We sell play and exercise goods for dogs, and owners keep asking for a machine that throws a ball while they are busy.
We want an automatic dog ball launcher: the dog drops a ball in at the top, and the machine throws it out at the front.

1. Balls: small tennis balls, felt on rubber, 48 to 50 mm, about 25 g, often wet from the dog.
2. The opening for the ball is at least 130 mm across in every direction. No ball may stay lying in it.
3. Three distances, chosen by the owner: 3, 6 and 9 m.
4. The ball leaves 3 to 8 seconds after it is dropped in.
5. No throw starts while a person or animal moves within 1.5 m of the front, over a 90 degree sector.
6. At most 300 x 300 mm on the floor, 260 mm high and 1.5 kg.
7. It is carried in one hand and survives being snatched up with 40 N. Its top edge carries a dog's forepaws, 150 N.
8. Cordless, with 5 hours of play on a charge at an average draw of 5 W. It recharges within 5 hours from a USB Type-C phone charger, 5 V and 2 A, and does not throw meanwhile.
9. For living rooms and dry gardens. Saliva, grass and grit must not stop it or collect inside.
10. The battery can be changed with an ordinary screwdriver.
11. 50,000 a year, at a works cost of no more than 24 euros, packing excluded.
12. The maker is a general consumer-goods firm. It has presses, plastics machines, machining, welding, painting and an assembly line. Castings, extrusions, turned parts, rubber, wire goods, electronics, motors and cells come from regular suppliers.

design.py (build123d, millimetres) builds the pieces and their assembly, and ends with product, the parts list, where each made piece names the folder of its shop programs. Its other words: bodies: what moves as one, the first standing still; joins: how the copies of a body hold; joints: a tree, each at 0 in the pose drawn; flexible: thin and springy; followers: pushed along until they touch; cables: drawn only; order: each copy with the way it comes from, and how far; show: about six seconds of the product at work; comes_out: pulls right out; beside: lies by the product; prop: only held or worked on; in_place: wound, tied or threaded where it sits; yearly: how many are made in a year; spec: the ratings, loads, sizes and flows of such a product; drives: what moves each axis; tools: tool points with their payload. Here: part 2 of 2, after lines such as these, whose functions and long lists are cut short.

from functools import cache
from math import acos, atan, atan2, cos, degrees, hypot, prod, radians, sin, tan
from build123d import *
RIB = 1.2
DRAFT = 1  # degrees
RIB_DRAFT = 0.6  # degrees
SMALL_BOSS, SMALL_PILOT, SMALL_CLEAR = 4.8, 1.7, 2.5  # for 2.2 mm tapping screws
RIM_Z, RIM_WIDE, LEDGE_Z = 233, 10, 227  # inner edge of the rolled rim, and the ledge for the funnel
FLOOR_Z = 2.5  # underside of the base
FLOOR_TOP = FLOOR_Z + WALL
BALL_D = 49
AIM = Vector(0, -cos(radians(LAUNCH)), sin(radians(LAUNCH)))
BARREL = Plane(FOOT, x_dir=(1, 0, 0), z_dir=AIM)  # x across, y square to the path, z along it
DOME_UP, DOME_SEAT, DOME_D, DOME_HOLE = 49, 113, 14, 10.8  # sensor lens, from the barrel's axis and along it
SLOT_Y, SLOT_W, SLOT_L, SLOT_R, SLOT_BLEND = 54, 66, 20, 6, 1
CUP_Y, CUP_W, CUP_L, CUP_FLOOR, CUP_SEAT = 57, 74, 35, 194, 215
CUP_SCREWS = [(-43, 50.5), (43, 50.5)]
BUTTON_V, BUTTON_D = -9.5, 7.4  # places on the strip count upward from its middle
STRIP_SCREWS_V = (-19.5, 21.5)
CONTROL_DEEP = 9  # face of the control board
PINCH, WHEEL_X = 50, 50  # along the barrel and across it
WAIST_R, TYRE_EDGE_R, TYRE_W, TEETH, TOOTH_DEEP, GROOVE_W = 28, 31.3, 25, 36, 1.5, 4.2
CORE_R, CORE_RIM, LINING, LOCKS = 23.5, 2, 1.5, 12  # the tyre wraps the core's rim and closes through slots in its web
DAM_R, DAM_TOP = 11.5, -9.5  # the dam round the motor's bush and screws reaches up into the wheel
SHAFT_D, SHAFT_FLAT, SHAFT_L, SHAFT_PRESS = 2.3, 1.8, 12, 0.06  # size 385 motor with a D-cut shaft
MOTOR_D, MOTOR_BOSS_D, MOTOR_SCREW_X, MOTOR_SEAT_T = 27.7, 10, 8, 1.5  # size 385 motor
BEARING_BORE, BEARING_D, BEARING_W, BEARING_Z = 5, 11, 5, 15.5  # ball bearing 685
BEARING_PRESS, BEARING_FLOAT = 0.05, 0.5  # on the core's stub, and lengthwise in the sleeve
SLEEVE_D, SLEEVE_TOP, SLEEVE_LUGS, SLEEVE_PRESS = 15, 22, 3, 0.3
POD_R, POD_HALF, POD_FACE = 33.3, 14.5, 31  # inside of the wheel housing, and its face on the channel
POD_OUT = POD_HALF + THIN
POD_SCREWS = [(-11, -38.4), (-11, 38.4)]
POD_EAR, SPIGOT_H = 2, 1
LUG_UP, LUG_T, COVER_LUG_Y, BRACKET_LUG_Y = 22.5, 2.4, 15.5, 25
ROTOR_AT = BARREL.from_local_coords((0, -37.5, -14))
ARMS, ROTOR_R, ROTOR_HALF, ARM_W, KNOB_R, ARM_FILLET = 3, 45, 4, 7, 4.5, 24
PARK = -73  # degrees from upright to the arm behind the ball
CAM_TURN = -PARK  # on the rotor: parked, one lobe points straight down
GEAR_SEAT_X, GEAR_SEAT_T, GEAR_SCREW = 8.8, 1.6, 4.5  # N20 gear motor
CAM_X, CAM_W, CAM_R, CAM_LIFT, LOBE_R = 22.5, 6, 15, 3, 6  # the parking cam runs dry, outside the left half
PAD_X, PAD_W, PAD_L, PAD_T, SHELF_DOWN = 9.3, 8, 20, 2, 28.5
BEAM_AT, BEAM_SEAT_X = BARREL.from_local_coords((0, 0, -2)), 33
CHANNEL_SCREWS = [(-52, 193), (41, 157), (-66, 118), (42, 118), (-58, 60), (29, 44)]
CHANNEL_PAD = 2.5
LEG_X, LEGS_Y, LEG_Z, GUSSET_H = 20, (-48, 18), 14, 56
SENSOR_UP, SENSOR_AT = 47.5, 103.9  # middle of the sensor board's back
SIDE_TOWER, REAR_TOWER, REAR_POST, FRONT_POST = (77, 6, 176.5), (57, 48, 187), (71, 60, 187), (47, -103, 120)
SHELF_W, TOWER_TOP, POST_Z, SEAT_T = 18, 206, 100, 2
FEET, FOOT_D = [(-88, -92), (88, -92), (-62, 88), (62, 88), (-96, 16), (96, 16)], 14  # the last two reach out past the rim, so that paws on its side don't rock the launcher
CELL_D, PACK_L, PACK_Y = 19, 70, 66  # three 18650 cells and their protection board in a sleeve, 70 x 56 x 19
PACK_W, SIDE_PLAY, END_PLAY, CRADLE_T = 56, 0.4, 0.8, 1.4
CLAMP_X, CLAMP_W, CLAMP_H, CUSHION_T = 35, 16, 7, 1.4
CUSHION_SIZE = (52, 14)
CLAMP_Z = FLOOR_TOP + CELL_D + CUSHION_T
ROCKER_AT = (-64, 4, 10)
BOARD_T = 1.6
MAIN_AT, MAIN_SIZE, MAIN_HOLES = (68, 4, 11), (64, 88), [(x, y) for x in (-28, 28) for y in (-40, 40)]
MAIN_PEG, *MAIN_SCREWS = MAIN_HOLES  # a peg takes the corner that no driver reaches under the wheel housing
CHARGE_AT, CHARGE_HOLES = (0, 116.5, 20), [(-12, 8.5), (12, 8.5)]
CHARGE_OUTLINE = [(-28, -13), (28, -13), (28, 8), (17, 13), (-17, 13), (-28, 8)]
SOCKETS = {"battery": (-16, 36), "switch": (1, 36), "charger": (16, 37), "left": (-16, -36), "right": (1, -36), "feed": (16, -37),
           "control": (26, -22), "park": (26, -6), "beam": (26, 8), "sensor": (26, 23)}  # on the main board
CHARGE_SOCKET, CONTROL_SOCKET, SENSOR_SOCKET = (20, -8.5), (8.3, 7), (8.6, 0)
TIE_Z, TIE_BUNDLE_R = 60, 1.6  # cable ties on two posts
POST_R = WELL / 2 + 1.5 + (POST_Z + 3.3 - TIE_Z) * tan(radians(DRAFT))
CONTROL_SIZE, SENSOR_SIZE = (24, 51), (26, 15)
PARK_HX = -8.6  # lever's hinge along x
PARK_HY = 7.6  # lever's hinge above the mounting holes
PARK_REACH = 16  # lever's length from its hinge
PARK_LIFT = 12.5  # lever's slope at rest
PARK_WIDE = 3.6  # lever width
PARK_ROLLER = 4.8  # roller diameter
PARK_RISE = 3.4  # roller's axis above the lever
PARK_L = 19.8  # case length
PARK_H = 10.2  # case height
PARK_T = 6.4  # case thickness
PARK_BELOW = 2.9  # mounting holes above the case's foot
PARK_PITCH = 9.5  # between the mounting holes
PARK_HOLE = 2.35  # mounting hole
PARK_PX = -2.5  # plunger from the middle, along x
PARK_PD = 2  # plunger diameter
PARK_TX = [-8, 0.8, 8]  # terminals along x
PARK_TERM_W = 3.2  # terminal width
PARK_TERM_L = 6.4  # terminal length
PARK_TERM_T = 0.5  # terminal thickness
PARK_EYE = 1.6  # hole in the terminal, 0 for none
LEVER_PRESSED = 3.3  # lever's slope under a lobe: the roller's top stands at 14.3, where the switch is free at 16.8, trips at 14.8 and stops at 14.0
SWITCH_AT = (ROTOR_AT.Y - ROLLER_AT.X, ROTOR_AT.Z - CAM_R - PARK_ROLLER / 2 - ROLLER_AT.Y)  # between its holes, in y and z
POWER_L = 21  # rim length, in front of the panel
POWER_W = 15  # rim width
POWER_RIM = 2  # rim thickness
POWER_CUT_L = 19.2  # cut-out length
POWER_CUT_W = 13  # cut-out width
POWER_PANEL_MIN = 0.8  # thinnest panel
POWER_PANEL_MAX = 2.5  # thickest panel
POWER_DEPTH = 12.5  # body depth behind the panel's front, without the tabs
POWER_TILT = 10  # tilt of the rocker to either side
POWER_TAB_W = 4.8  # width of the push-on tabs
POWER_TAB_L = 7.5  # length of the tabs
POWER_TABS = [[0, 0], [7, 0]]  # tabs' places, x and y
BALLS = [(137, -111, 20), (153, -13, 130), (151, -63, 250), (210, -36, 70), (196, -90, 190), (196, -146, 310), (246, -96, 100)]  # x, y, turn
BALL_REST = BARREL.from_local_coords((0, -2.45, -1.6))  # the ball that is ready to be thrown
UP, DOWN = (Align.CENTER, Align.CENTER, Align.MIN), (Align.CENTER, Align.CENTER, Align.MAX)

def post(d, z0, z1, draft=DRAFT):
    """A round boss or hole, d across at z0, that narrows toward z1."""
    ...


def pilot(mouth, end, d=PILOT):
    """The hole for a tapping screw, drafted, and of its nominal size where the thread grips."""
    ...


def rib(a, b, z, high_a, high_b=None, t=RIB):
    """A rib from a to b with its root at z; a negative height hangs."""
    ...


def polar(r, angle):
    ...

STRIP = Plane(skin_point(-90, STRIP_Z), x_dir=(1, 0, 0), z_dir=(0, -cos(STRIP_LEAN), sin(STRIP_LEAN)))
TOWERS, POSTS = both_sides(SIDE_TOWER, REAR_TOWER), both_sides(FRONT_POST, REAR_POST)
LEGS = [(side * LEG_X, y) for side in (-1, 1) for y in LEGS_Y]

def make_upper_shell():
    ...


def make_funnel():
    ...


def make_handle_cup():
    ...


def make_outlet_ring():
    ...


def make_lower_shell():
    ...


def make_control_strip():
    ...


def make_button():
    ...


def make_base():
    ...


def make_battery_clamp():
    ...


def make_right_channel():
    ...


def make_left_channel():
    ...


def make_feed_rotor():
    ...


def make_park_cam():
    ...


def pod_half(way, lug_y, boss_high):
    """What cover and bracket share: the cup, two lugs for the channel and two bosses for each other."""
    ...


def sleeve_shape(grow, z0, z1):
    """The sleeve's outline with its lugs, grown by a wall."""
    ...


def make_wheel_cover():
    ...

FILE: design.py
def bracket_seats():
    """Seats for the cover's spigots and for the heads of the motor's screws."""
    with BuildPart() as seats:
        with Locations(*POD_SCREWS):
            add(post(5.1, 0, -SPIGOT_H - 0.2, 10))
        with GridLocations(2 * MOTOR_SCREW_X, 0, 2, 1):
            add(post(5.4, -POD_HALF, MOTOR_SEAT_T - POD_OUT, 10))
    return seats.part


@cache
def make_motor_bracket():
    with BuildPart() as bracket:
        add(pod_half(-1, BRACKET_LUG_Y, 10))
        with BuildPart():  # collar round the motor's can
            add(post(31.2, -POD_OUT, -POD_OUT - 3))
            add(post(28.4, -POD_OUT, -POD_OUT - 3, -DRAFT), mode=Mode.SUBTRACT)
        for angle in range(-120, 121, 60):
            add(rib(polar(15, angle), polar(POD_R, angle), -POD_OUT, -2.8, -1.2))
        with BuildPart():  # dam that keeps the wet from the motor
            add(post(2 * (DAM_R + RIB), -POD_HALF, DAM_TOP))
            add(post(2 * DAM_R, DAM_TOP, -POD_HALF), mode=Mode.SUBTRACT)
        add(post(MOTOR_BOSS_D + 0.1, -POD_OUT, -POD_HALF, 0), mode=Mode.SUBTRACT)
        with GridLocations(2 * MOTOR_SCREW_X, 0, 2, 1):
            add(post(2.8, -POD_OUT, -POD_HALF, 0), mode=Mode.SUBTRACT)
        add(bracket_seats(), mode=Mode.SUBTRACT)
        with Locations(*POD_SCREWS):
            add(pilot(-10, 0), mode=Mode.SUBTRACT)
    return bracket.part


@cache
def core_rim():
    """The core's rim and web, with the slots through which the tyre closes round the rim."""
    inner, half = CORE_R - CORE_RIM, TYRE_W / 2 - LINING
    with BuildPart() as rim:
        for way in (-1, 1):
            add(post(2 * CORE_R, 0, way * half))
        for way in (-1, 1):
            add(post(2 * inner, way * half, way), mode=Mode.SUBTRACT)
        with BuildSketch():
            with PolarLocations(inner - 1.1, LOCKS, 180 / LOCKS):
                SlotOverall(5.5, 1.3, rotation=90)
        extrude(amount=1, both=True, mode=Mode.SUBTRACT)
    return rim.part


@cache
def make_wheel_core():
    with BuildPart() as core:
        add(core_rim())
        add(post(7, -1, -TYRE_W / 2 + 0.5))
        add(post(7, 1, BEARING_Z))
        with BuildPart() as stub:  # seat of the 685 bearing
            add(post(BEARING_BORE + BEARING_PRESS, BEARING_Z, BEARING_Z + BEARING_W + 0.3, 0))
            chamfer(stub.edges().group_by(Axis.Z)[-1], 0.3)
        for angle in range(30, 360, 60):
            add(rib(polar(3, angle), polar(CORE_R - 5.5, angle), 1, 9, 1.5))
        with BuildSketch(Plane.XY.offset(-TYRE_W / 2)):  # D bore, which ends in a shoulder for the shaft
            Circle((SHAFT_D - SHAFT_PRESS) / 2)
            with Locations((0, SHAFT_FLAT - SHAFT_D / 2)):
                Rectangle(SHAFT_D, 1, align=(Align.CENTER, Align.MIN), mode=Mode.SUBTRACT)
        extrude(amount=TYRE_W / 2 + SHAFT_L - POD_OUT, mode=Mode.SUBTRACT)
        add(post(1.2, SHAFT_L - POD_OUT, 0, 0), mode=Mode.SUBTRACT)
        add(post(3.2, -TYRE_W / 2 + 0.5, -TYRE_W / 2 + 1.1, 45), mode=Mode.SUBTRACT)
        add(post(2.8, BEARING_Z + BEARING_W + 0.3, 0, RIB_DRAFT), mode=Mode.SUBTRACT)
    return core.part


@cache
def tread(grow=0):
    waist, edge, rise = WAIST_R + grow, TYRE_EDGE_R + grow, TYRE_EDGE_R - WAIST_R
    hollow_r = (rise ** 2 + (TYRE_W / 2) ** 2) / (2 * rise)
    with BuildPart() as groove:  # it follows the hollow of the tread
        with BuildSketch():
            Polygon((waist + 0.2, GROOVE_W / 2), (waist - TOOTH_DEEP, 0.4), (waist - TOOTH_DEEP, -0.4), (waist + 0.2, -GROOVE_W / 2), align=None)
        revolve(axis=Axis((waist + hollow_r, 0, 0), (0, 1, 0)), revolution_arc=40)
        mirror(about=Plane.XY)
    with BuildPart() as body:
        with BuildSketch(Plane.XZ):
            with BuildLine():
                top, bottom = (edge, TYRE_W / 2), (edge, -TYRE_W / 2)
                Polyline(top, (0, TYRE_W / 2), (0, -TYRE_W / 2), bottom)
                ThreePointArc(bottom, (waist, 0), top)
            make_face()
        revolve()
        with PolarLocations(0, TEETH, 180 / TEETH):
            add(groove.part, mode=Mode.SUBTRACT)
    return body.part


@cache
def make_tyre(grow=0):
    with BuildPart() as tyre:
        add(tread(grow))
        for way in (-1, 1):
            add(post(2 * (CORE_R - CORE_RIM - LINING - 0.2), way * TYRE_W / 2, 0), mode=Mode.SUBTRACT)
        add(core_rim(), mode=Mode.SUBTRACT)
    return tyre.part


def sleeve_bore():
    with BuildPart() as bore:
        add(post(BEARING_D - SLEEVE_PRESS, POD_HALF, BEARING_Z + BEARING_W + BEARING_FLOAT, 0))
        add(post(BEARING_D + 1, POD_HALF, POD_HALF + 0.6, 45))
        add(post(BEARING_D - 2, POD_HALF, SLEEVE_TOP, 0))
    return bore.part


@cache
def make_bearing_sleeve():
    with BuildPart() as sleeve:
        add(sleeve_shape(SLEEVE_PRESS / 2, POD_HALF, SLEEVE_TOP))
        add(sleeve_bore(), mode=Mode.SUBTRACT)
    return sleeve.part


# ---------------------------------------------------------------- pads and boards

def make_landing_pad():
    with BuildPart() as pad:
        with BuildSketch():
            RectangleRounded(PAD_W, PAD_L, 1)
        extrude(amount=PAD_T)
    return pad.part


def make_board(outline, holes):
    with BuildPart() as board:
        with BuildSketch():
            Polygon(*outline, align=None)
            if holes:
                with Locations(*holes):
                    Circle(SMALL_CLEAR / 2, mode=Mode.SUBTRACT)
        extrude(amount=BOARD_T)
    return board.part


def corners(w, h, y=0):
    return [(-w / 2, y - h / 2), (w / 2, y - h / 2), (w / 2, y + h / 2), (-w / 2, y + h / 2)]


MAIN_OUTLINE, CONTROL_OUTLINE, SENSOR_OUTLINE = corners(*MAIN_SIZE), corners(*CONTROL_SIZE, 1), corners(*SENSOR_SIZE)
CONTROL_HOLES = [(0, v) for v in STRIP_SCREWS_V]


def make_main_board():
    return make_board(MAIN_OUTLINE, MAIN_HOLES)


def make_charge_board():
    return make_board(CHARGE_OUTLINE, CHARGE_HOLES)


def make_control_board():
    return make_board(CONTROL_OUTLINE, CONTROL_HOLES)


def make_sensor_board():
    return make_board(SENSOR_OUTLINE, [])


# ---------------------------------------------------------------- bought parts

def make_screw(d, length, head_d, head_h, point):
    with BuildPart() as screw:
        Cylinder(head_d / 2, head_h, align=UP)
        fillet(screw.edges().group_by(Axis.Z)[-1], head_h / 2)
        with Locations((0, 0, head_h)):  # cross recess
            with PolarLocations(0, 2):
                Box(head_d / 2, head_d / 8, head_h / 2, align=DOWN, mode=Mode.SUBTRACT)
                Box(head_d / 8, head_d / 2, head_h / 2, align=DOWN, mode=Mode.SUBTRACT)
        add(post(d, 0, point - length, 0))
        add(post(d, point - length, -length, 26))
    return screw.part


def make_launch_motor():
    with BuildPart() as motor:  # size 385
        Cylinder(MOTOR_D / 2, 32.3, align=DOWN)
        fillet(motor.edges().group_by(Axis.Z)[-1], 0.9)
        add(post(26.7, -32.3, -37.8, 0))  # end cap
        add(post(MOTOR_BOSS_D, 2, -40.3, 0))
        with Locations((-9.1, 0, -37.8), (9.1, 0, -37.8)):
            Box(0.4, 2.8, 5, align=DOWN)  # terminals
        add(post(SHAFT_D + 0.04, 2, -3, 0), mode=Mode.SUBTRACT)
        with GridLocations(2 * MOTOR_SCREW_X, 0, 2, 1):
            add(post(2.5, 0, -3, 0), mode=Mode.SUBTRACT)
    return motor.part


def make_launch_shaft():
    with BuildPart() as shaft:
        add(post(SHAFT_D, -2.9, SHAFT_L, 0))
        chamfer(shaft.edges().group_by(Axis.Z)[-1], 0.2)
        with Locations((0, SHAFT_FLAT - SHAFT_D / 2, 3.5)):
            Box(SHAFT_D, 1, SHAFT_L, align=(Align.CENTER, Align.MIN, Align.MIN), mode=Mode.SUBTRACT)
    return shaft.part


def make_feed_motor():
    with BuildPart() as motor:  # N20
        Box(12, 10, 1.5, align=DOWN)  # gearbox plates, posts and a middle gear
        with Locations((0, 0, -8)):
            Box(12, 10, 1, align=DOWN)
        with Locations((4.9, -3.9), (-4.9, 3.9)):
            add(post(2, -0.5, -8.5, 0))
        with Locations((-1.8, -1.8)):
            add(post(5.8, -8.2, -5, 0))
        add(post(4, 0, 0.8, 0))
        add(post(3.06, 2, -2, 0), mode=Mode.SUBTRACT)
        with GridLocations(2 * GEAR_SCREW, 0, 2, 1):
            add(post(1.6, 0, -2, 0), mode=Mode.SUBTRACT)
        with BuildSketch(Plane.XY.offset(-9)):
            Circle(6)
            Rectangle(13, 10, mode=Mode.INTERSECT)
        extrude(amount=-15)
        add(post(5, -24, -25, 0))
        with Locations((-4, 0, -24), (4, 0, -24)):
            Box(0.4, 1.8, 3, align=DOWN)  # terminals
    return motor.part


def make_feed_shaft():
    with BuildPart() as shaft:
        add(post(3, -4.5, 10, 0))
        with Locations((0, 2.5, 1)):
            Box(3, 3, 10, align=UP, mode=Mode.SUBTRACT)
        add(post(7, -4.5, -1.7, 0))  # last gear
    return shaft.part


def make_bearing_ring(bore, d):
    with BuildPart() as race:
        Cylinder(d / 2, BEARING_W, align=UP)
        Cylinder(bore / 2, BEARING_W, align=UP, mode=Mode.SUBTRACT)
    return race.part


def make_park_case():
    top = PARK_H - PARK_BELOW
    with BuildPart() as case:
        with Locations((0, top - PARK_H / 2, PARK_T / 2)):
            Box(PARK_L, PARK_H, PARK_T)
        chamfer(case.edges().filter_by(Axis.Z), 0.4)
        with Locations((-PARK_PITCH / 2, 0, PARK_T / 2), (PARK_PITCH / 2, 0, PARK_T / 2)):
            Cylinder(PARK_HOLE / 2, PARK_T, mode=Mode.SUBTRACT)
        with Locations((PARK_PX, top - 1.4, PARK_T / 2)):
            Box(PARK_PD + 0.9, 2.8, PARK_PD + 0.1, mode=Mode.SUBTRACT)  # the plunger's guide
        with Locations((PARK_HX, PARK_HY, PARK_T / 2)):
            Cylinder(0.65, PARK_WIDE + 0.2, mode=Mode.SUBTRACT)  # groove for the lever's hinge
        with BuildSketch(Plane.XY.offset(PARK_T - 1.2)):
            with Locations((0, top - PARK_H / 2)):
                Rectangle(PARK_L, PARK_H)
                Rectangle(PARK_L - 0.4, PARK_H - 0.4, mode=Mode.SUBTRACT)
        extrude(amount=0.15, mode=Mode.SUBTRACT)  # joint of case and cover
    return case.part


def make_park_lever():
    under = (PARK_PX - PARK_HX) * tan(radians(PARK_LIFT)) + PARK_HY  # the lever's height over the plunger
    foot = PARK_H - PARK_BELOW - 1
    with BuildPart() as lever:
        with Locations(Location((PARK_HX, PARK_HY, PARK_T / 2), (0, 0, PARK_LIFT))):
            Cylinder(0.6, PARK_WIDE)  # rolled end, the hinge
            with Locations((PARK_REACH / 2, 0, 0)):
                Box(PARK_REACH, 0.3, PARK_WIDE)
            with Locations((PARK_REACH, PARK_RISE / 2 + 0.3, PARK_WIDE / 2 - 0.15), (PARK_REACH, PARK_RISE / 2 + 0.3, 0.15 - PARK_WIDE / 2)):
                Box(2, PARK_RISE + 0.9, 0.3)  # ears
            with Locations((PARK_REACH, PARK_RISE, 0)):
                Cylinder(PARK_ROLLER / 2, PARK_WIDE - 0.6)
                Cylinder(0.6, PARK_WIDE + 0.4)
        with Locations(Location((PARK_PX, (under - 0.1 + foot) / 2, PARK_T / 2), (90, 0, 0))):
            Cylinder(PARK_PD / 2, under - 0.1 - foot)  # the plunger, which follows the lever
    return lever.part


def make_park_terminals():
    with BuildPart() as tabs:
        with Locations(*[(x, -PARK_BELOW - PARK_TERM_L / 2, PARK_T / 2) for x in PARK_TX]):
            Box(PARK_TERM_T, PARK_TERM_L, PARK_TERM_W)
        if PARK_EYE:
            with Locations(*[Location((x, -PARK_BELOW - PARK_TERM_L + 2.2, PARK_T / 2), (0, 90, 0)) for x in PARK_TX]):
                Cylinder(PARK_EYE / 2, 2, mode=Mode.SUBTRACT)
    return tabs.part


def make_power_housing():
    with BuildPart() as housing:
        with Locations((0, 0, POWER_RIM / 2)):
            Box(POWER_L, POWER_W, POWER_RIM)
        fillet(housing.edges().filter_by(Axis.Z), 1)
        chamfer(housing.faces().sort_by(Axis.Z)[-1].edges(), 0.5)
        with Locations((0, 0, -POWER_DEPTH / 2)):
            Box(POWER_CUT_L - 0.3, POWER_CUT_W - 0.3, POWER_DEPTH)
        with BuildSketch(Plane.XZ):  # snap wedges at both ends; their slopes take every panel thickness
            end = POWER_CUT_L / 2 - 0.2
            Polygon((end, -POWER_PANEL_MIN), (end + 0.75, -POWER_PANEL_MAX - 0.4), (end, -POWER_DEPTH * 0.65), align=None)
            mirror(about=Plane.YZ)
        extrude(amount=POWER_CUT_W * 0.22, both=True)
        with Locations((0, 0, -2.5 - POWER_L / 10)):  # well for the rocker
            Box(POWER_CUT_L - 2.3, POWER_CUT_W - 1.7, POWER_L, align=(Align.CENTER, Align.CENTER, Align.MIN), mode=Mode.SUBTRACT)
        with Locations(Location((0, 0, POWER_RIM / 2), (90, 0, 0))):
            Cylinder(0.65, POWER_CUT_W - 0.8, mode=Mode.SUBTRACT)  # the rocker's pivots snap in here
        with Locations(*[(x, y, -POWER_DEPTH - POWER_TAB_L / 2) for x, y in POWER_TABS]):
            Box(0.8, POWER_TAB_W, POWER_TAB_L)
        with Locations(*[Location((x, y, -POWER_DEPTH - POWER_TAB_L * 0.6), (0, 90, 0)) for x, y in POWER_TABS]):
            Cylinder(POWER_TAB_W / 7, 2, mode=Mode.SUBTRACT)
    return housing.part


def make_power_rocker():
    r, slope = POWER_CUT_L / 2 - 1.3, tan(radians(POWER_TILT))
    top = POWER_RIM / 2 + 0.3  # height of the V's bottom above the pivot
    with BuildPart() as level:
        with BuildSketch(Plane.XZ):
            Circle(r)
            Polygon((0, top), (r, top + r * slope), (r, -2), (-r, -2), (-r, top + r * slope), align=None, mode=Mode.INTERSECT)
        extrude(amount=POWER_CUT_W / 2 - 1, both=True)
        with Locations(Location((0, 0, 0), (90, 0, 0))):
            Cylinder(0.6, POWER_CUT_W - 0.9)
        with BuildSketch(Plane(Location((0.55 * r, 0, top + 0.55 * r * slope), (0, -POWER_TILT, 0)))):
            Rectangle(r * 0.4, 0.6)  # I: on
        extrude(amount=-0.2, mode=Mode.SUBTRACT)
        with BuildSketch(Plane(Location((-0.55 * r, 0, top + 0.55 * r * slope), (0, POWER_TILT, 0)))):
            Circle(r * 0.2)  # O: off
            Circle(r * 0.2 - 0.5, mode=Mode.SUBTRACT)
        extrude(amount=-0.2, mode=Mode.SUBTRACT)
    with BuildPart() as rocker:
        with Locations(Location((0, 0, POWER_RIM / 2), (0, -POWER_TILT, 0))):
            add(level.part)
    return rocker.part


def make_tact_switch():
    with BuildPart() as body:
        Box(6, 6, 3.5, align=UP)
        add(post(3.7, 3.5, 2.2, 0), mode=Mode.SUBTRACT)
        with GridLocations(7.4, 4.5, 2, 2):
            Box(1.6, 0.7, 0.3, align=UP)  # terminals
    return body.part


def make_tact_plunger():
    with BuildPart() as plunger:
        add(post(3.5, 2.7, 5, 0))
    return plunger.part


def make_beam_diode():
    with BuildPart() as diode:  # 3 mm lamp case
        add(post(3, 0, 4.2, 0))
        fillet(diode.edges().group_by(Axis.Z)[-1], 1.4)
        add(post(3.8, 0, -1, 0))
        with Locations((-1.25, 0, -1), (1.25, 0, -1)):
            Box(0.5, 0.5, 4, align=DOWN)  # leads
    return diode.part


def make_presence_sensor():
    with BuildPart() as can:  # TO-5 can
        add(post(9.2, 0, 0.6, 0))
        add(post(8.2, 0, 4.5, 0))
        with Locations((0, 0, 4.5)):
            Box(4, 3, 0.2, align=DOWN, mode=Mode.SUBTRACT)  # window
    return can.part


def make_sensor_dome():
    with BuildPart() as dome:
        with BuildSketch(Plane.XZ):
            with BuildLine():
                Polyline((5.5, 0.8), (DOME_D / 2, 0.6), (DOME_D / 2, 0), (5.25, 0), (5.25, -2.6), (5.85, -2.6), (5.1, -4.6), (4.6, -4.6), (4.6, 0.6))
                RadiusArc((0, 3.6), (4.6, 0.6), 5.2)
                Line((0, 3.6), (0, 4.3))
                RadiusArc((0, 4.3), (5.5, 0.8), 6.1)
            make_face()
        revolve()
        with Locations((0, -6, -0.8), (0, 6, -0.8)):  # leaves two snap legs
            Box(14, 9, 5, align=DOWN, mode=Mode.SUBTRACT)
    return dome.part


def make_battery():
    with BuildPart() as pack:
        with BuildSketch(Plane.XZ):
            with Locations((0, CELL_D / 2)):
                with GridLocations((PACK_W - CELL_D) / 2, 0, 3, 1):
                    Circle(CELL_D / 2)
                Rectangle(2 * CELL_D, CELL_D - 4)
        extrude(amount=PACK_L / 2, both=True)
    return pack.part


def make_cushion():
    with BuildPart() as cushion:
        with BuildSketch():
            RectangleRounded(*CUSHION_SIZE, 1)
        extrude(amount=PAD_T)
    return cushion.part


def cable_tie(host_r):
    """A 2.5 mm tie drawn round a post or can and the wires that lie against it, on its +x side."""
    middle, angle = Vector(host_r + TIE_BUNDLE_R, 0), degrees(acos((host_r - TIE_BUNDLE_R) / (host_r + TIE_BUNDLE_R)))
    with BuildPart() as tie:
        for grow, mode in ((1, Mode.ADD), (0, Mode.SUBTRACT)):
            with BuildSketch():
                with BuildLine():
                    ends = [polar(host_r + grow, side * angle) for side in (1, -1)]
                    tips = [middle + polar(TIE_BUNDLE_R + grow, side * angle) for side in (1, -1)]
                    ThreePointArc(ends[0], (-host_r - grow, 0), ends[1])
                    Line(ends[1], tips[1])
                    ThreePointArc(tips[1], middle + (TIE_BUNDLE_R + grow, 0), tips[0])
                    Line(tips[0], ends[0])
                make_face()
            extrude(amount=1.25, both=True, mode=mode)
        with Locations((0, host_r + 2.1)):
            Box(5, 3.6, 4.7)  # head
    return tie.part


def make_motor_tie():
    return cable_tie(MOTOR_D / 2)


def make_post_tie():
    return cable_tie(POST_R)


def make_foot():
    with BuildPart() as foot:
        Cone(FOOT_D / 2 - 1.1, FOOT_D / 2, 3, align=DOWN)
    return foot.part


def make_ball():
    with BuildPart() as ball:
        Sphere(BALL_D / 2, rotation=(0, 0, 45))
        out = (BALL_D / 2 + 0.7) / 2 ** 0.5
        for k in range(4):  # the seam between the two felt panels
            way = Vector(*polar(1, 90 * k))
            with BuildSketch(Plane((*polar(out * 2 ** 0.5, 90 * k + 45), 0), x_dir=polar(1, 90 * k + 45), z_dir=(0, 0, 1))):
                Circle(1.3)
            revolve(axis=Axis((0, 0, 0), way * (-1) ** k), revolution_arc=180, mode=Mode.SUBTRACT)
    return ball.part


# ---------------------------------------------------------------- places

def pod(side):
    return Plane(BARREL.from_local_coords((side * WHEEL_X, 0, PINCH)), x_dir=(side, 0, 0), z_dir=BARREL.y_dir).location


PODS = [pod(-1), pod(1)]
ARM_WAY = Vector(0, -sin(radians(PARK)), cos(radians(PARK)))
ROTOR = Plane(ROTOR_AT, x_dir=ARM_WAY.cross(Vector(1, 0, 0)), z_dir=(1, 0, 0)).location
FEED_MOTOR = Plane(ROTOR_AT + Vector(GEAR_SEAT_X, 0, 0), x_dir=AIM, z_dir=(-1, 0, 0)).location
CAM = ROTOR * Location((0, 0, -CAM_X), (0, 0, CAM_TURN))
SWITCH = Plane.YZ.location * Pos(*SWITCH_AT, -CAM_X - PARK_T / 2)
ROCKER = Location(ROCKER_AT, (180, 0, 0))
CONTROLS = STRIP.location * Pos(0, 0, -CONTROL_DEEP)
SENSOR = BARREL.location * Pos(0, SENSOR_UP, SENSOR_AT)
MOTOR_TIES = [place * Location((0, 0, -POD_OUT - 27), (0, 0, side * 90)) for place, side in zip(PODS, (-1, 1))]
POST_TIES = [Location((*column[:2], TIE_Z), (0, 0, turn)) for column, turn in ((FRONT_POST, 90), (REAR_POST, -90))]
FLIP = Rot(180, 0, 0)
OUTWARD = Rot(0, 90, 0)

if __name__ == "__main__":
    screw, small_screw = make_screw(2.9, 9.5, 5.5, 2.4, 2.3), make_screw(2.2, 6.5, 4.2, 1.8, 1.7)
    switch_screw = make_screw(2.2, 13, 4.2, 1.8, 1.7)
    motor_screw, gear_screw = make_screw(2.5, 4, 5, 2.1, 0.3), make_screw(1.6, 3, 3.2, 1.3, 0.2)
    ball, foot, pad, diode = make_ball(), make_foot(), make_landing_pad(), make_beam_diode()
    motor, shaft = make_launch_motor(), make_launch_shaft()
    inner_ring, outer_ring = make_bearing_ring(BEARING_BORE, 6.9), make_bearing_ring(7, BEARING_D)
    lug_x = POD_FACE - WHEEL_X + LUG_T
    assembly = Compound(children=[
        Location() * make_base(),  # Base-1
        Location() * make_lower_shell(),  # Lower shell-1
        Location() * make_upper_shell(),  # Upper shell-1
        Location() * make_funnel(),  # Funnel-1
        Location() * make_handle_cup(),  # Handle cup-1
        BARREL.location * make_outlet_ring(),  # Outlet ring-1
        BARREL.location * Pos(0, DOME_UP, DOME_SEAT) * make_sensor_dome(),  # Sensor dome-1
        STRIP.location * make_control_strip(),  # Control strip-1
        CONTROLS * Pos(0, BUTTON_V, 5) * make_button(),  # Distance button-1
        CONTROLS * Pos(0, 0, -BOARD_T) * make_control_board(),  # Control board-1
        CONTROLS * Pos(0, BUTTON_V) * make_tact_switch(),  # Tact switch-1
        CONTROLS * Pos(0, BUTTON_V) * make_tact_plunger(),  # Tact plunger-1
        Location() * make_left_channel(),  # Left channel-1
        Location() * make_right_channel(),  # Right channel-1
        ROTOR * make_feed_rotor(),  # Feed rotor-1
        CAM * make_park_cam(),  # Park cam-1
        FEED_MOTOR * make_feed_motor(),  # Feed motor-1
        ROTOR * Location((0, 0, GEAR_SEAT_X), (0, 180, 0)) * make_feed_shaft(),  # Feed shaft-1
        SWITCH * make_park_case(),  # Park switch-1
        SWITCH * make_park_terminals(),  # Park terminals-1
        SWITCH * Location((PARK_HX, PARK_HY, 0), (0, 0, LEVER_PRESSED - PARK_LIFT)) * Pos(-PARK_HX, -PARK_HY) * make_park_lever(),  # Park lever-1
        *[BARREL.location * Location((0, -SHELF_DOWN, -1), (-90, -side * DRAFT, 0)) * Pos(side * PAD_X, 0) * pad for side in (-1, 1)],  # Landing pad
        Location(BEAM_AT + Vector(-BEAM_SEAT_X, 0, 0), (0, 90, 0)) * diode,  # Beam emitter-1
        Location(BEAM_AT + Vector(BEAM_SEAT_X, 0, 0), (0, -90, 0)) * diode,  # Beam receiver-1
        SENSOR * make_sensor_board(),  # Sensor board-1
        SENSOR * Pos(0, DOME_UP - SENSOR_UP, BOARD_T) * make_presence_sensor(),  # Presence sensor-1
        *[at * make_motor_bracket() for at in PODS],  # Motor bracket
        *[at * Pos(0, 0, -POD_OUT) * motor for at in PODS],  # Launch motor
        *[at * Pos(0, 0, -POD_OUT) * shaft for at in PODS],  # Launch shaft
        *[at * make_wheel_core() for at in PODS],  # Wheel core
        *[at * make_tyre() for at in PODS],  # Tyre
        *[at * Pos(0, 0, BEARING_Z) * inner_ring for at in PODS],  # Bearing inner ring
        *[at * Pos(0, 0, BEARING_Z) * outer_ring for at in PODS],  # Bearing outer ring
        *[at * make_bearing_sleeve() for at in PODS],  # Bearing sleeve
        *[at * make_wheel_cover() for at in PODS],  # Wheel cover
        Pos(0, PACK_Y, FLOOR_TOP) * make_battery(),  # Battery-1
        Pos(0, PACK_Y, CLAMP_Z - PAD_T) * make_cushion(),  # Battery cushion-1
        Pos(0, PACK_Y, CLAMP_Z) * make_battery_clamp(),  # Battery clamp-1
        Pos(MAIN_AT) * make_main_board(),  # Main board-1
        Pos(CHARGE_AT) * make_charge_board(),  # Charge board-1
        ROCKER * make_power_housing(),  # Power switch-1
        ROCKER * make_power_rocker(),  # Power rocker-1
        *[at * make_motor_tie() for at in MOTOR_TIES],  # Motor tie
        *[at * make_post_tie() for at in POST_TIES],  # Post tie
        *[Pos(x, y, FLOOR_Z + 0.5) * foot for x, y in FEET],  # Foot
        *[at * Pos(x, 0, MOTOR_SEAT_T - POD_OUT) * motor_screw for at in PODS for x in (-MOTOR_SCREW_X, MOTOR_SCREW_X)],  # Motor screw, nylon patch
        *[FEED_MOTOR * Pos(x, 0, GEAR_SEAT_T) * gear_screw for x in (-GEAR_SCREW, GEAR_SCREW)],  # Gear motor screw, nylon patch
        *[at * Pos(x, y, POD_EAR) * screw for at in PODS for x, y in POD_SCREWS],  # Cover screw
        *[at * Pos(lug_x, way * y, z) * OUTWARD * screw for at in PODS for y, z in ((COVER_LUG_Y, LUG_UP), (BRACKET_LUG_Y, -LUG_UP)) for way in (-1, 1)],  # Lug screw
        *[Pos(CHANNEL_PAD, y, z) * OUTWARD * screw for y, z in CHANNEL_SCREWS],  # Channel screw
        *[Pos(x, y, LEG_Z - SEAT_T) * FLIP * screw for x, y in LEGS],  # Leg screw
        *[Pos(x, y, POST_Z - SEAT_T) * FLIP * screw for x, y in POSTS],  # Base screw
        *[Pos(x, y, TOWER_TOP - SEAT_T) * FLIP * screw for x, y in TOWERS],  # Funnel screw
        *[Pos(x, y, CUP_SEAT - SEAT_T) * FLIP * screw for x, y in CUP_SCREWS],  # Cup screw
        *[Pos(x, PACK_Y, CLAMP_Z + SEAT_T) * screw for x in (-CLAMP_X, CLAMP_X)],  # Clamp screw
        *[Pos(at) * Pos(x, y, BOARD_T) * small_screw for at, holes in ((MAIN_AT, MAIN_SCREWS), (CHARGE_AT, CHARGE_HOLES)) for x, y in holes],  # Board screw
        *[CONTROLS * Pos(x, y, -BOARD_T) * FLIP * small_screw for x, y in CONTROL_HOLES],  # Control screw
        CAM * Pos(0, 0, -CAM_W / 2) * FLIP * small_screw,  # Cam screw-1
        *[SWITCH * Pos(x, 0) * FLIP * switch_screw for x in (-PARK_PITCH / 2, PARK_PITCH / 2)],  # Switch screw
        *[Location((x, y, BALL_D / 2), (turn, turn / 2, 0)) * ball for x, y, turn in BALLS],  # Ball
        Pos(BALL_REST) * ball,  # Ball-8
    ])


# ---------------------------------------------------------------- leads

def lead(d, colour, start, out, route, end, into=(0, 0, -1)):
    """A wire that leaves start along out, runs through the route and enters its socket."""
    points = [Vector(p) for p in (start, *route, end)]
    ways = [Vector(out), *[(c - b).normalized() + (b - a).normalized() for a, b, c in zip(points, points[1:], points[2:])], Vector(into)]
    return {"d": d, "finish": colour + " plastic", "through": [["frame", list(p), list(w.normalized())] for p, w in zip(points, ways)]}

def socket(name, dx=0, dy=0, high=0):
    return Vector(MAIN_AT) + Vector(*SOCKETS[name], BOARD_T + high) + Vector(dx, dy)


def loom(d, starts, out, route, name, pins, colours=("red", "black")):
    """Wires side by side, from their terminals to the pins of a socket on the main board; a list in the route gives each wire its own point."""
    spread = [p if isinstance(p, list) else [Vector(p) + Vector(0.6, 0.6, 0.6) * k for k in row(len(pins), d)] for p in route]
    return [lead(d, colour, start, out, [*way, socket(name, *pin, 18)], socket(name, *pin)) for way, colour, start, pin in zip(zip(*spread), colours, starts, pins)]


def tied(place, host_r, spots, way):
    """Three points for each wire, straight through a cable tie."""
    return [[at(place, host_r + TIE_BUNDLE_R + x, y, way * z) for x, y in spots] for z in (-5, 0, 5)]


def motor_route(n):
    """From the terminals back up the can, through the tie and out again."""
    place, r = MOTOR_TIES[n], MOTOR_D / 2
    spread = lambda x, y, z: [at(place, x, side * y, z) for side in (1, -1)]
    return [spread(8, 6, -23), spread(r + 2.5, 2, -17), *tied(place, r, [(0, 0.72), (0, -0.72)], 1), spread(r + 8, 0.72, 10), spread(r + 15, 0.72, 3)]


def row(count, pitch):
    return [(k - (count - 1) / 2) * pitch for k in range(count)]


def at(place, *point):
    return (place * Pos(*point)).position


VH, PH, XH = [(x, 0) for x in row(2, 4)], [(x, 0) for x in row(2, 2)], [(x, 0) for x in row(4, 2.5)]  # pins of JST sockets
SIDE_PH = {count: [(0, y) for y in row(count, 2)] for count in (2, 3, 4, 6)}
BUNDLE = [*[polar(1.04, 60 * k) for k in range(6)], (0, 0)]  # seven wires in a tie
TERMINALS = [[at(place, side * x, 0, -POD_OUT - 42.8) for x in (-9.1, 9.1)] for place, side in zip(PODS, (-1, 1))]
LEADS = [  # all lie on the base and the launcher; none runs to the housing
    *loom(1.6, [(x, 40, FLOOR_TOP + CELL_D - 0.3) for x in (16.5, 20.5)], (0, 0, 1), [(36, 42, 46)], "battery", VH[::-1]),
    *loom(1.6, [at(ROCKER, x, 0, -20) for x in (0, 7)], (0, 0, 1), [(-50, 26, 54), (0, 57, 54), (50, 48, 56)], "switch", VH, ("red", "orange")),
    *loom(1.4, TERMINALS[0], -BARREL.y_dir, [*motor_route(0), (-46, -56, 76), (-24, -74, 58), (0, -78, 54), (38, -56, 52)], "left", VH),
    *loom(1.4, TERMINALS[1], -BARREL.y_dir, [*motor_route(1), (60, -56, 76), (62, -62, 44), (64, -58, 30), (66, -50, 32), (68, -42, 42)], "right", VH),
    *loom(1, [at(FEED_MOTOR, x, 0, -27) for x in (4, -4)], (1, 0, 0), [(58, -12, 82), (80, -28, 54)], "feed", PH),
    *loom(1, [at(SWITCH, x, -9.3, PARK_T / 2) for x in PARK_TX[:2]], (0, 0, -1), [(-26, -28, 40), (-30, -56, 46), (0, -70, 42), (34, -50, 46), (56, -14, 46), (82, -3, 44)], "park", SIDE_PH[2]),
    *loom(1, [BEAM_AT + Vector(-BEAM_SEAT_X - 5, 0, z) for z in row(2, 2.5)], (-1, 0, 0),
          [(-50, 8, 122), (-36, 46, 106), (0, 60, 96), (56, 50, 84), *tied(POST_TIES[1], POST_R, BUNDLE[3:5], -1), (76, 44, 46), (90, 21, 44)], "beam", SIDE_PH[4][2:]),
    *loom(1, [BEAM_AT + Vector(BEAM_SEAT_X + 5, 0, z) for z in row(2, 2.5)], (1, 0, 0),
          [(54, 8, 120), (68, 44, 86), *tied(POST_TIES[1], POST_R, BUNDLE[5:], -1), (77, 40, 48), (90, 15, 48)], "beam", SIDE_PH[4][:2]),
    *loom(1, [at(SENSOR * Pos(SENSOR_SOCKET), *pin) for pin in SIDE_PH[3]], -AIM,
          [(14, -60, 206), (38, -28, 192), (50, 10, 168), (68, 46, 96), *tied(POST_TIES[1], POST_R, BUNDLE[:3], -1), (80, 46, 45), (92, 32, 42)],
          "sensor", SIDE_PH[3], ("yellow", "black", "red")),
    *loom(1, [at(CONTROLS * Pos(CONTROL_SOCKET), *pin, -BOARD_T) for pin in SIDE_PH[6]], -STRIP.z_dir,
          [(12, -106, 72), (28, -92, 78), (42, -93, 76), *tied(POST_TIES[0], POST_R, BUNDLE[:6], -1), (53, -86, 44), (76, -58, 42), (92, -30, 46)],
          "control", SIDE_PH[6], ("red", "black", "white", "green", "orange", "yellow")),
    *loom(1.3, [at(Pos(CHARGE_AT) * Pos(CHARGE_SOCKET), *pin, BOARD_T) for pin in XH], (0, 0, 1), [(26, 102, 50), (50, 64, 68), (76, 43, 56)], "charger", XH, ("red", "black", "white", "yellow")),
]


def copies(name, *numbers):
    return [f"{name}-{n}" for n in numbers]


def put(names, way, travel):
    return {"put": [names] if isinstance(names, str) else names, "from": list(way), "travel": travel}


def pod_steps(n):
    """Motor, wheel, bearing and cover of one side, stacked along the wheel's axis."""
    up = BARREL.y_dir
    return {"group": f"pod {n}", "steps": [
        {"put": [f"Motor bracket-{n}"]},
        put([f"Launch motor-{n}", f"Launch shaft-{n}"], -up, 40),
        put(copies("Motor screw, nylon patch", 2 * n - 1, 2 * n), up, 30),
        {"put": [f"Motor tie-{n}"], "in_place": "tied"},
        {"group": f"wheel {n}", "steps": [
            {"put": [f"Wheel core-{n}"]},
            {"put": [f"Tyre-{n}"], "in_place": "poured"},  # injected over the core in its mould
            put([f"Bearing inner ring-{n}", f"Bearing outer ring-{n}"], up, 15)]},
        put(f"@wheel {n}", up, 30),
        {"group": f"cover {n}", "steps": [{"put": [f"Wheel cover-{n}"]}, put(f"Bearing sleeve-{n}", -up, 35)]},
        put(f"@cover {n}", up, 35),
        put(copies("Cover screw", 2 * n - 1, 2 * n), up, 40)]}


def moulded(folder, material, finish):
    return {"folder": folder, "material": material, "finish": finish}


def tapped(d, pitch, apart, deep):
    return [{"male": False, "d": d, "pitch": pitch, "from": [x, 0, 0], "to": [x, 0, -deep]} for x in (-apart, apart)]


TEAL, WHITE, BLACK = "#00a6ac plastic", "#e9ebf1 plastic", "black plastic"
LAUNCH_MOTOR = "small brushed DC motor 385, 12 V, 9500 rpm, D-cut shaft, with suppression capacitors"
GEAR_MOTOR = "micro metal gear motor N20, 12 V, 30 rpm"
MICROSWITCH = "subminiature microswitch with lever, roller, 20 x 10, 5 A, solder"
ROCKER_SWITCH = "rectangular rocker switch 21 x 15, cut-out 19.2 x 13, 1-pole, 10 A"
TACT_SWITCH = "tactile switch 6 x 6 x 5, surface mount, 1.6 N"
X, Y, Z = Vector(1, 0, 0), Vector(0, 1, 0), Vector(0, 0, 1)

product = {
    "name": "Automatic dog ball launcher",
    "yearly": 50000,
    "pieces": {
        "Base": moulded("base", "ABS", TEAL),
        "Lower shell": moulded("lower_shell", "ABS", WHITE),
        "Upper shell": moulded("upper_shell", "ABS", TEAL),
        "Funnel": moulded("funnel", "ABS", TEAL),
        "Handle cup": moulded("handle_cup", "ABS", TEAL),
        "Outlet ring": moulded("outlet_ring", "ABS", WHITE),
        "Control strip": moulded("control_strip", "ABS", TEAL),
        "Distance button": moulded("distance_button", "ABS", WHITE),
        "Left channel": moulded("left_channel", "ABS", TEAL),
        "Right channel": moulded("right_channel", "ABS", TEAL),
        "Feed rotor": moulded("feed_rotor", "acetal (POM)", WHITE),
        "Park cam": moulded("park_cam", "acetal (POM)", WHITE),
        "Motor bracket": moulded("motor_bracket", "ABS", TEAL),
        "Wheel cover": moulded("wheel_cover", "ABS", TEAL),
        "Wheel core": moulded("wheel_core", "PA6", "light grey plastic"),
        "Tyre": moulded("tyre", "TPU", "black rubber"),  # 75 Shore A
        "Bearing sleeve": moulded("bearing_sleeve", "silicone", "grey rubber"),
        "Battery clamp": moulded("battery_clamp", "ABS", BLACK),
        "Landing pad": {"folder": "landing_pad", "material": "foam", "finish": "black foam"},
        "Battery cushion": {"folder": "battery_cushion", "material": "foam", "finish": "black foam"},
        "Main board": {"folder": "main_board", "material": "FR4", "finish": "green plastic"},
        "Charge board": {"folder": "charge_board", "material": "FR4", "finish": "green plastic"},
        "Control board": {"folder": "control_board", "material": "FR4", "finish": "green plastic"},
        "Sensor board": {"folder": "sensor_board", "material": "FR4", "finish": "green plastic"},
        "Launch motor": {"bought": LAUNCH_MOTOR, "material": "steel", "finish": "zinc steel", "grams": 75.2, "threads": tapped(2.5, 0.45, MOTOR_SCREW_X, 3)},
        "Launch shaft": {"bought": LAUNCH_MOTOR, "material": "steel", "finish": "steel", "grams": 0.5},
        "Feed motor": {"bought": GEAR_MOTOR, "material": "steel", "finish": "zinc steel", "grams": 8.5, "threads": tapped(1.6, 0.35, GEAR_SCREW, 1.5)},
        "Feed shaft": {"bought": GEAR_MOTOR, "material": "steel", "finish": "steel", "grams": 1.5},
        "Bearing inner ring": {"bought": "BEARING 685"},
        "Bearing outer ring": {"bought": "BEARING 685"},
        "Park switch": {"bought": MICROSWITCH, "material": "pbt", "finish": BLACK, "grams": 1.3},
        "Park terminals": {"bought": MICROSWITCH, "material": "brass", "finish": "silver-plated", "grams": 0.28},
        "Park lever": {"bought": MICROSWITCH, "material": "stainless steel 301", "finish": "stainless steel", "grams": 0.25},
        "Power switch": {"bought": ROCKER_SWITCH, "material": "pa66", "finish": BLACK, "grams": 2.8},
        "Power rocker": {"bought": ROCKER_SWITCH, "material": "pa66", "finish": BLACK, "grams": 0.9},
        "Tact switch": {"bought": TACT_SWITCH, "material": "pa6", "finish": BLACK, "grams": 0.25},
        "Tact plunger": {"bought": TACT_SWITCH, "material": "pom", "finish": "grey plastic", "grams": 0.03},
        "Beam emitter": {"bought": "infrared LED 3 mm, 940 nm, 20 mA", "material": "epoxy", "finish": "clear", "grams": 0.15},
        "Beam receiver": {"bought": "infrared phototransistor 3 mm, 940 nm", "material": "epoxy", "finish": BLACK, "grams": 0.15},
        "Presence sensor": {"bought": "digital passive infrared sensor AS312, TO-5, 3.3 V", "material": "steel", "finish": "steel", "grams": 0.8},
        "Sensor dome": {"bought": "snap-in Fresnel lens 14 mm for a passive infrared sensor, 110 degrees", "material": "HDPE", "finish": "#b9c6d2 plastic", "grams": 0.2},
        "Battery": {"bought": "lithium-ion battery pack, three 18650 cells in series, 11.1 V 2.5 Ah, with protection board and thermistor", "finish": "blue plastic", "grams": 145},
        "Motor tie": {"bought": "cable tie 2.5 x 160, nylon, 80 N", "material": "pa66", "finish": "natural white nylon", "grams": 0.4, "flexible": True},
        "Post tie": {"bought": "cable tie 2.5 x 100, nylon, 80 N", "material": "pa66", "finish": "natural white nylon", "grams": 0.3, "flexible": True},
        "Foot": {"bought": "FOOT 14x3"},
        "Motor screw, nylon patch": {"bought": "ISO7045 M2.5x4"},  # locked by a patch, since liquid thread lock cracks ABS
        "Gear motor screw, nylon patch": {"bought": "ISO7045 M1.6x3"},
        **{name + " screw": {"bought": "TAPPING 2.9x9.5"} for name in ("Cover", "Lug", "Channel", "Leg", "Base", "Funnel", "Cup", "Clamp")},
        **{name + " screw": {"bought": "TAPPING 2.2x6.5"} for name in ("Board", "Control", "Cam")},
        "Switch screw": {"bought": "TAPPING 2.2x13"},
        "Ball": {"bought": "tennis ball 49 mm, felt on rubber", "material": "felt", "finish": "#d6ec32 felt", "grams": 25, "prop": True},
    },
    "bodies": {
        "frame": ["Base-1"],
        "left wheel": ["Wheel core-1", "Tyre-1", "Launch shaft-1", "Bearing inner ring-1"],
        "right wheel": ["Wheel core-2", "Tyre-2", "Launch shaft-2", "Bearing inner ring-2"],
        "rotor": ["Feed rotor-1", "Feed shaft-1", "Park cam-1", "Cam screw-1"],
        "lever": ["Park lever-1"],
        "button": ["Distance button-1", "Tact plunger-1"],  # the cap only bears on the plunger, with 0.3 of play
        "rocker": ["Power rocker-1"],
        "ball": ["Ball-8"],  # the one in the launcher
    },
    "joins": [
        *[[f"{a}-{n}", f"{b}-{n}", how] for n in (1, 2) for a, b, how in (
            ("Tyre", "Wheel core", "overmould"), ("Wheel core", "Launch shaft", "press"), ("Bearing inner ring", "Wheel core", "press"), ("Bearing outer ring", "Bearing sleeve", "press"),
            ("Bearing sleeve", "Wheel cover", "press"), ("Motor tie", "Launch motor", "tie"))],
        ["Post tie-1", "Base-1", "tie"], ["Post tie-2", "Base-1", "tie"],
        ["Outlet ring-1", "Upper shell-1", "glue"], ["Control strip-1", "Base-1", "glue"],  # ABS on ABS, with solvent cement
        ["Sensor dome-1", "Upper shell-1", "snap"], ["Power switch-1", "Base-1", "snap"],
        ["Battery cushion-1", "Battery clamp-1", "glue"],
        ["Landing pad-1", "Left channel-1", "glue"], ["Landing pad-2", "Right channel-1", "glue"],
        ["Beam emitter-1", "Left channel-1", "glue"], ["Beam receiver-1", "Right channel-1", "glue"],
        ["Tact switch-1", "Control board-1", "solder"], ["Presence sensor-1", "Sensor board-1", "solder"],
        *[[name, "Base-1", "glue"] for name in copies("Foot", *range(1, 7))],  # feet and foam pads are self-adhesive
    ],
    "joints": [
        {"name": "left wheel", "type": "hinge", "on": "frame", "moves": "left wheel", "at": PODS[0].position, "axis": -BARREL.y_dir},
        {"name": "right wheel", "type": "hinge", "on": "frame", "moves": "right wheel", "at": PODS[1].position, "axis": BARREL.y_dir},
        {"name": "feed", "type": "hinge", "on": "frame", "moves": "rotor", "at": ROTOR_AT, "axis": X},
        {"name": "park lever", "type": "hinge", "on": "frame", "moves": "lever", "at": at(SWITCH, PARK_HX, PARK_HY, PARK_T / 2), "axis": -X,
         "range": [LEVER_PRESSED - PARK_LIFT, LEVER_PRESSED - 2]},
        {"name": "button", "type": "slide", "on": "frame", "moves": "button", "at": at(CONTROLS, 0, BUTTON_V, 5), "axis": -STRIP.z_dir, "range": [0, 0.25]},
        {"name": "power", "type": "hinge", "on": "frame", "moves": "rocker", "at": at(ROCKER, 0, 0, 1), "axis": -Y, "range": [0, 20]},
        {"name": "throw", "type": "slide", "on": "frame", "moves": "ball", "at": BALL_REST, "axis": AIM, "range": [0, 260], "comes_out": True},
    ],
    "followers": [{"joint": "park lever", "between": ["Park lever-1", "Park cam-1"], "toward": -1}],
    # The 44 mm gap squeezes the ball by 5 mm, about 55 N. The wheels, 25 kg mm2 each, lose about 30% of their speed to the ball, so that
    # 3,050, 4,550 and 5,800 rpm throw it at 6, 9 and 11.5 m/s, for 3, 6 and 9 m. An empty pack, 9.6 V, still gives 7,600 rpm.
    # That takes a ball of 25 g and 12 N/mm, and a grip of 0.8; a wet, soft or 48 mm ball reaches about 7.5 m
    "drives": [  # the wheels' peak at their drivers' limit of 3.3 A; the feed's peak and speed at the pack's 11.1 V
        {"joint": "left wheel", "by": ["Launch motor-1", "Launch shaft-1"], "rated": 0.008, "peak": 0.035, "speed": 5800 * 6},
        {"joint": "right wheel", "by": ["Launch motor-2", "Launch shaft-2"], "rated": 0.008, "peak": 0.035, "speed": 5800 * 6},
        {"joint": "feed", "by": ["Feed motor-1", "Feed shaft-1"], "rated": 0.06, "peak": 0.2, "speed": 28 * 6},
    ],
    "tools": [{"on": "Feed rotor-1", "at": at(ROTOR, 0, ROTOR_R - KNOB_R, 0), "payload_kg": 0.025}],
    # Rails: USB Type-C, 5 V 2 A, feeds the charge board, which gives the pack 12.6 V 0.6 A through a 1 A fuse. The pack, 11.1 V, feeds the motor rail through
    # a 7 A fuse and the power switch, which so cuts all three drives. A regulator makes 3.3 V 50 mA for the logic, from the motor rail or from the USB inlet.
    # Launch motors (4.3 A stalled, held to 3.3 A): bridges U3 and U4, sockets "left" and "right". The controller reads their shunts and stops a blocked wheel;
    # when the presence sensor speaks, the bridges short the motors, which brakes the wheels with a time constant of 0.5 s.
    # Feed motor (0.2 A, held to 0.33 A): bridge U5, socket "feed". If the cam is not back at the parking switch in time, the rotor backs off and tries again.
    # Controller inputs: parking switch, socket "park"; ball beam, "beam"; presence sensor, "sensor"; button and lights, "control"; charging, full and lockout, "charger".
    # The pack's thermistor goes to its own protection board. Three one-colour lights show state, charge and, by blinking, the distance
    "cables": LEADS,
    "order": [
        {"put": ["Base-1"]},
        put(["Power switch-1", "Power rocker-1"], -Z, 35),
        put(["Main board-1", "Charge board-1", "Battery-1"], Z, 110),
        put(copies("Board screw", *range(1, 6)), Z, 100),
        {"group": "clamp", "steps": [{"put": ["Battery clamp-1"]}, put("Battery cushion-1", -Z, 10)]},
        put("@clamp", Z, 90),
        put(copies("Clamp screw", 1, 2), Z, 90),
        {"group": "panel", "steps": [
            {"put": ["Control strip-1"]},
            put("Distance button-1", -STRIP.z_dir, 20),
            {"group": "controls", "steps": [{"put": ["Control board-1"]}, put(["Tact switch-1", "Tact plunger-1"], STRIP.z_dir, 10)]},
            put("@controls", -STRIP.z_dir, 20),
            put(copies("Control screw", 1, 2), -STRIP.z_dir, 20)]},
        put("@panel", STRIP.z_dir, 30),
        {"group": "launcher", "steps": [
            {"put": ["Left channel-1"]},
            put("Landing pad-1", X, 20),
            put("Beam emitter-1", -X, 15),
            {"group": "sensor", "steps": [{"put": ["Sensor board-1"]}, put("Presence sensor-1", AIM, 10)]},
            put("@sensor", X, 25),
            {"group": "right half", "steps": [
                {"put": ["Right channel-1"]},
                put("Landing pad-2", -X, 20),
                put("Beam receiver-1", X, 15),
                put(["Feed motor-1", "Feed shaft-1"], X, 40),
                put(copies("Gear motor screw, nylon patch", 1, 2), -X, 20),
                put("Feed rotor-1", -X, 20)]},
            put("@right half", X, 45),
            put(copies("Channel screw", *range(1, 7)), X, 50),
            put("Park cam-1", -X, 25),
            put("Cam screw-1", -X, 25),
            put(["Park switch-1", "Park terminals-1", "Park lever-1"], -X, 25),
            put(copies("Switch screw", 1, 2), -X, 25),
            pod_steps(1), put("@pod 1", -X, 30),
            pod_steps(2), put("@pod 2", X, 30),
            put(copies("Lug screw", 1, 2, 3, 4), -X, 70),
            put(copies("Lug screw", 5, 6, 7, 8), X, 70)]},
        put("@launcher", Z, 100),
        put(copies("Leg screw", 1, 2, 3, 4), -Z, 30),
        {"put": copies("Post tie", 1, 2), "in_place": "tied"},
        {"group": "housing", "steps": [
            {"put": ["Lower shell-1"]},
            {"group": "top", "steps": [
                {"put": ["Upper shell-1"]},
                put("Sensor dome-1", AIM, 15),
                put("Outlet ring-1", AIM, 45),
                put("Funnel-1", Z, 65),
                put("Handle cup-1", -Z, 120),
                put(copies("Cup screw", 1, 2), -Z, 120)]},
            put("@top", Z, 110),
            put(copies("Funnel screw", 1, 2, 3, 4), -Z, 210)]},
        put("@housing", Z, 220),
        put(copies("Base screw", 1, 2, 3, 4), -Z, 115),
        put(copies("Foot", *range(1, 7)), -Z, 10),
        {"put": ["Ball-8"], "path": [[0, 0, 120]]},  # dropped in by the user
        put(copies("Ball", *range(1, 8)), Z, 60),
    ],
    "show": [
        {"move": {"power": 20}, "seconds": 0.3},
        {"move": {"button": 0.25}, "light": True, "seconds": 0.3},
        {"move": {"button": 0}, "seconds": 0.3},
        {"move": {"left wheel": 720, "right wheel": 720}, "seconds": 1.2},
        {"move": {"left wheel": 1260, "right wheel": 1260, "feed": 43, "throw": 15}, "seconds": 0.7, "steady": True},
        {"move": {"left wheel": 1800, "right wheel": 1800, "feed": 75, "throw": 38}, "seconds": 0.7, "steady": True},
        {"move": {"left wheel": 2340, "right wheel": 2340, "feed": 100, "throw": 260}, "seconds": 0.7, "steady": True},
        {"move": {"left wheel": 2880, "right wheel": 2880, "feed": 120}, "seconds": 0.7, "steady": True},
        {"move": {"left wheel": 3240, "right wheel": 3240, "feed": 240}, "seconds": 1.3},
    ],
    "beside": copies("Ball", *range(1, 8)),
    "spec": {
        "size": [250, 270, None],
        "grams": 1196, "volts": 11.1, "watts": 5, "run_hours": 5,
        "loads": [
            {"on": "Funnel-1", "newtons": 40, "way": [0, 0, 1], "at": [0, SLOT_Y + SLOT_L / 2, 224]},  # snatched up by the handle
            {"on": "Upper shell-1", "newtons": 150, "way": [0, 0, -1], "at": [0, -73, RIM_Z + 1]},  # a dog's forepaws on the rim
            {"on": "Tyre-2", "newtons": 55, "way": [1, 0, 0], "at": at(PODS[1], -WAIST_R, 0, 0)},  # the squeezed ball
        ],
    },
}
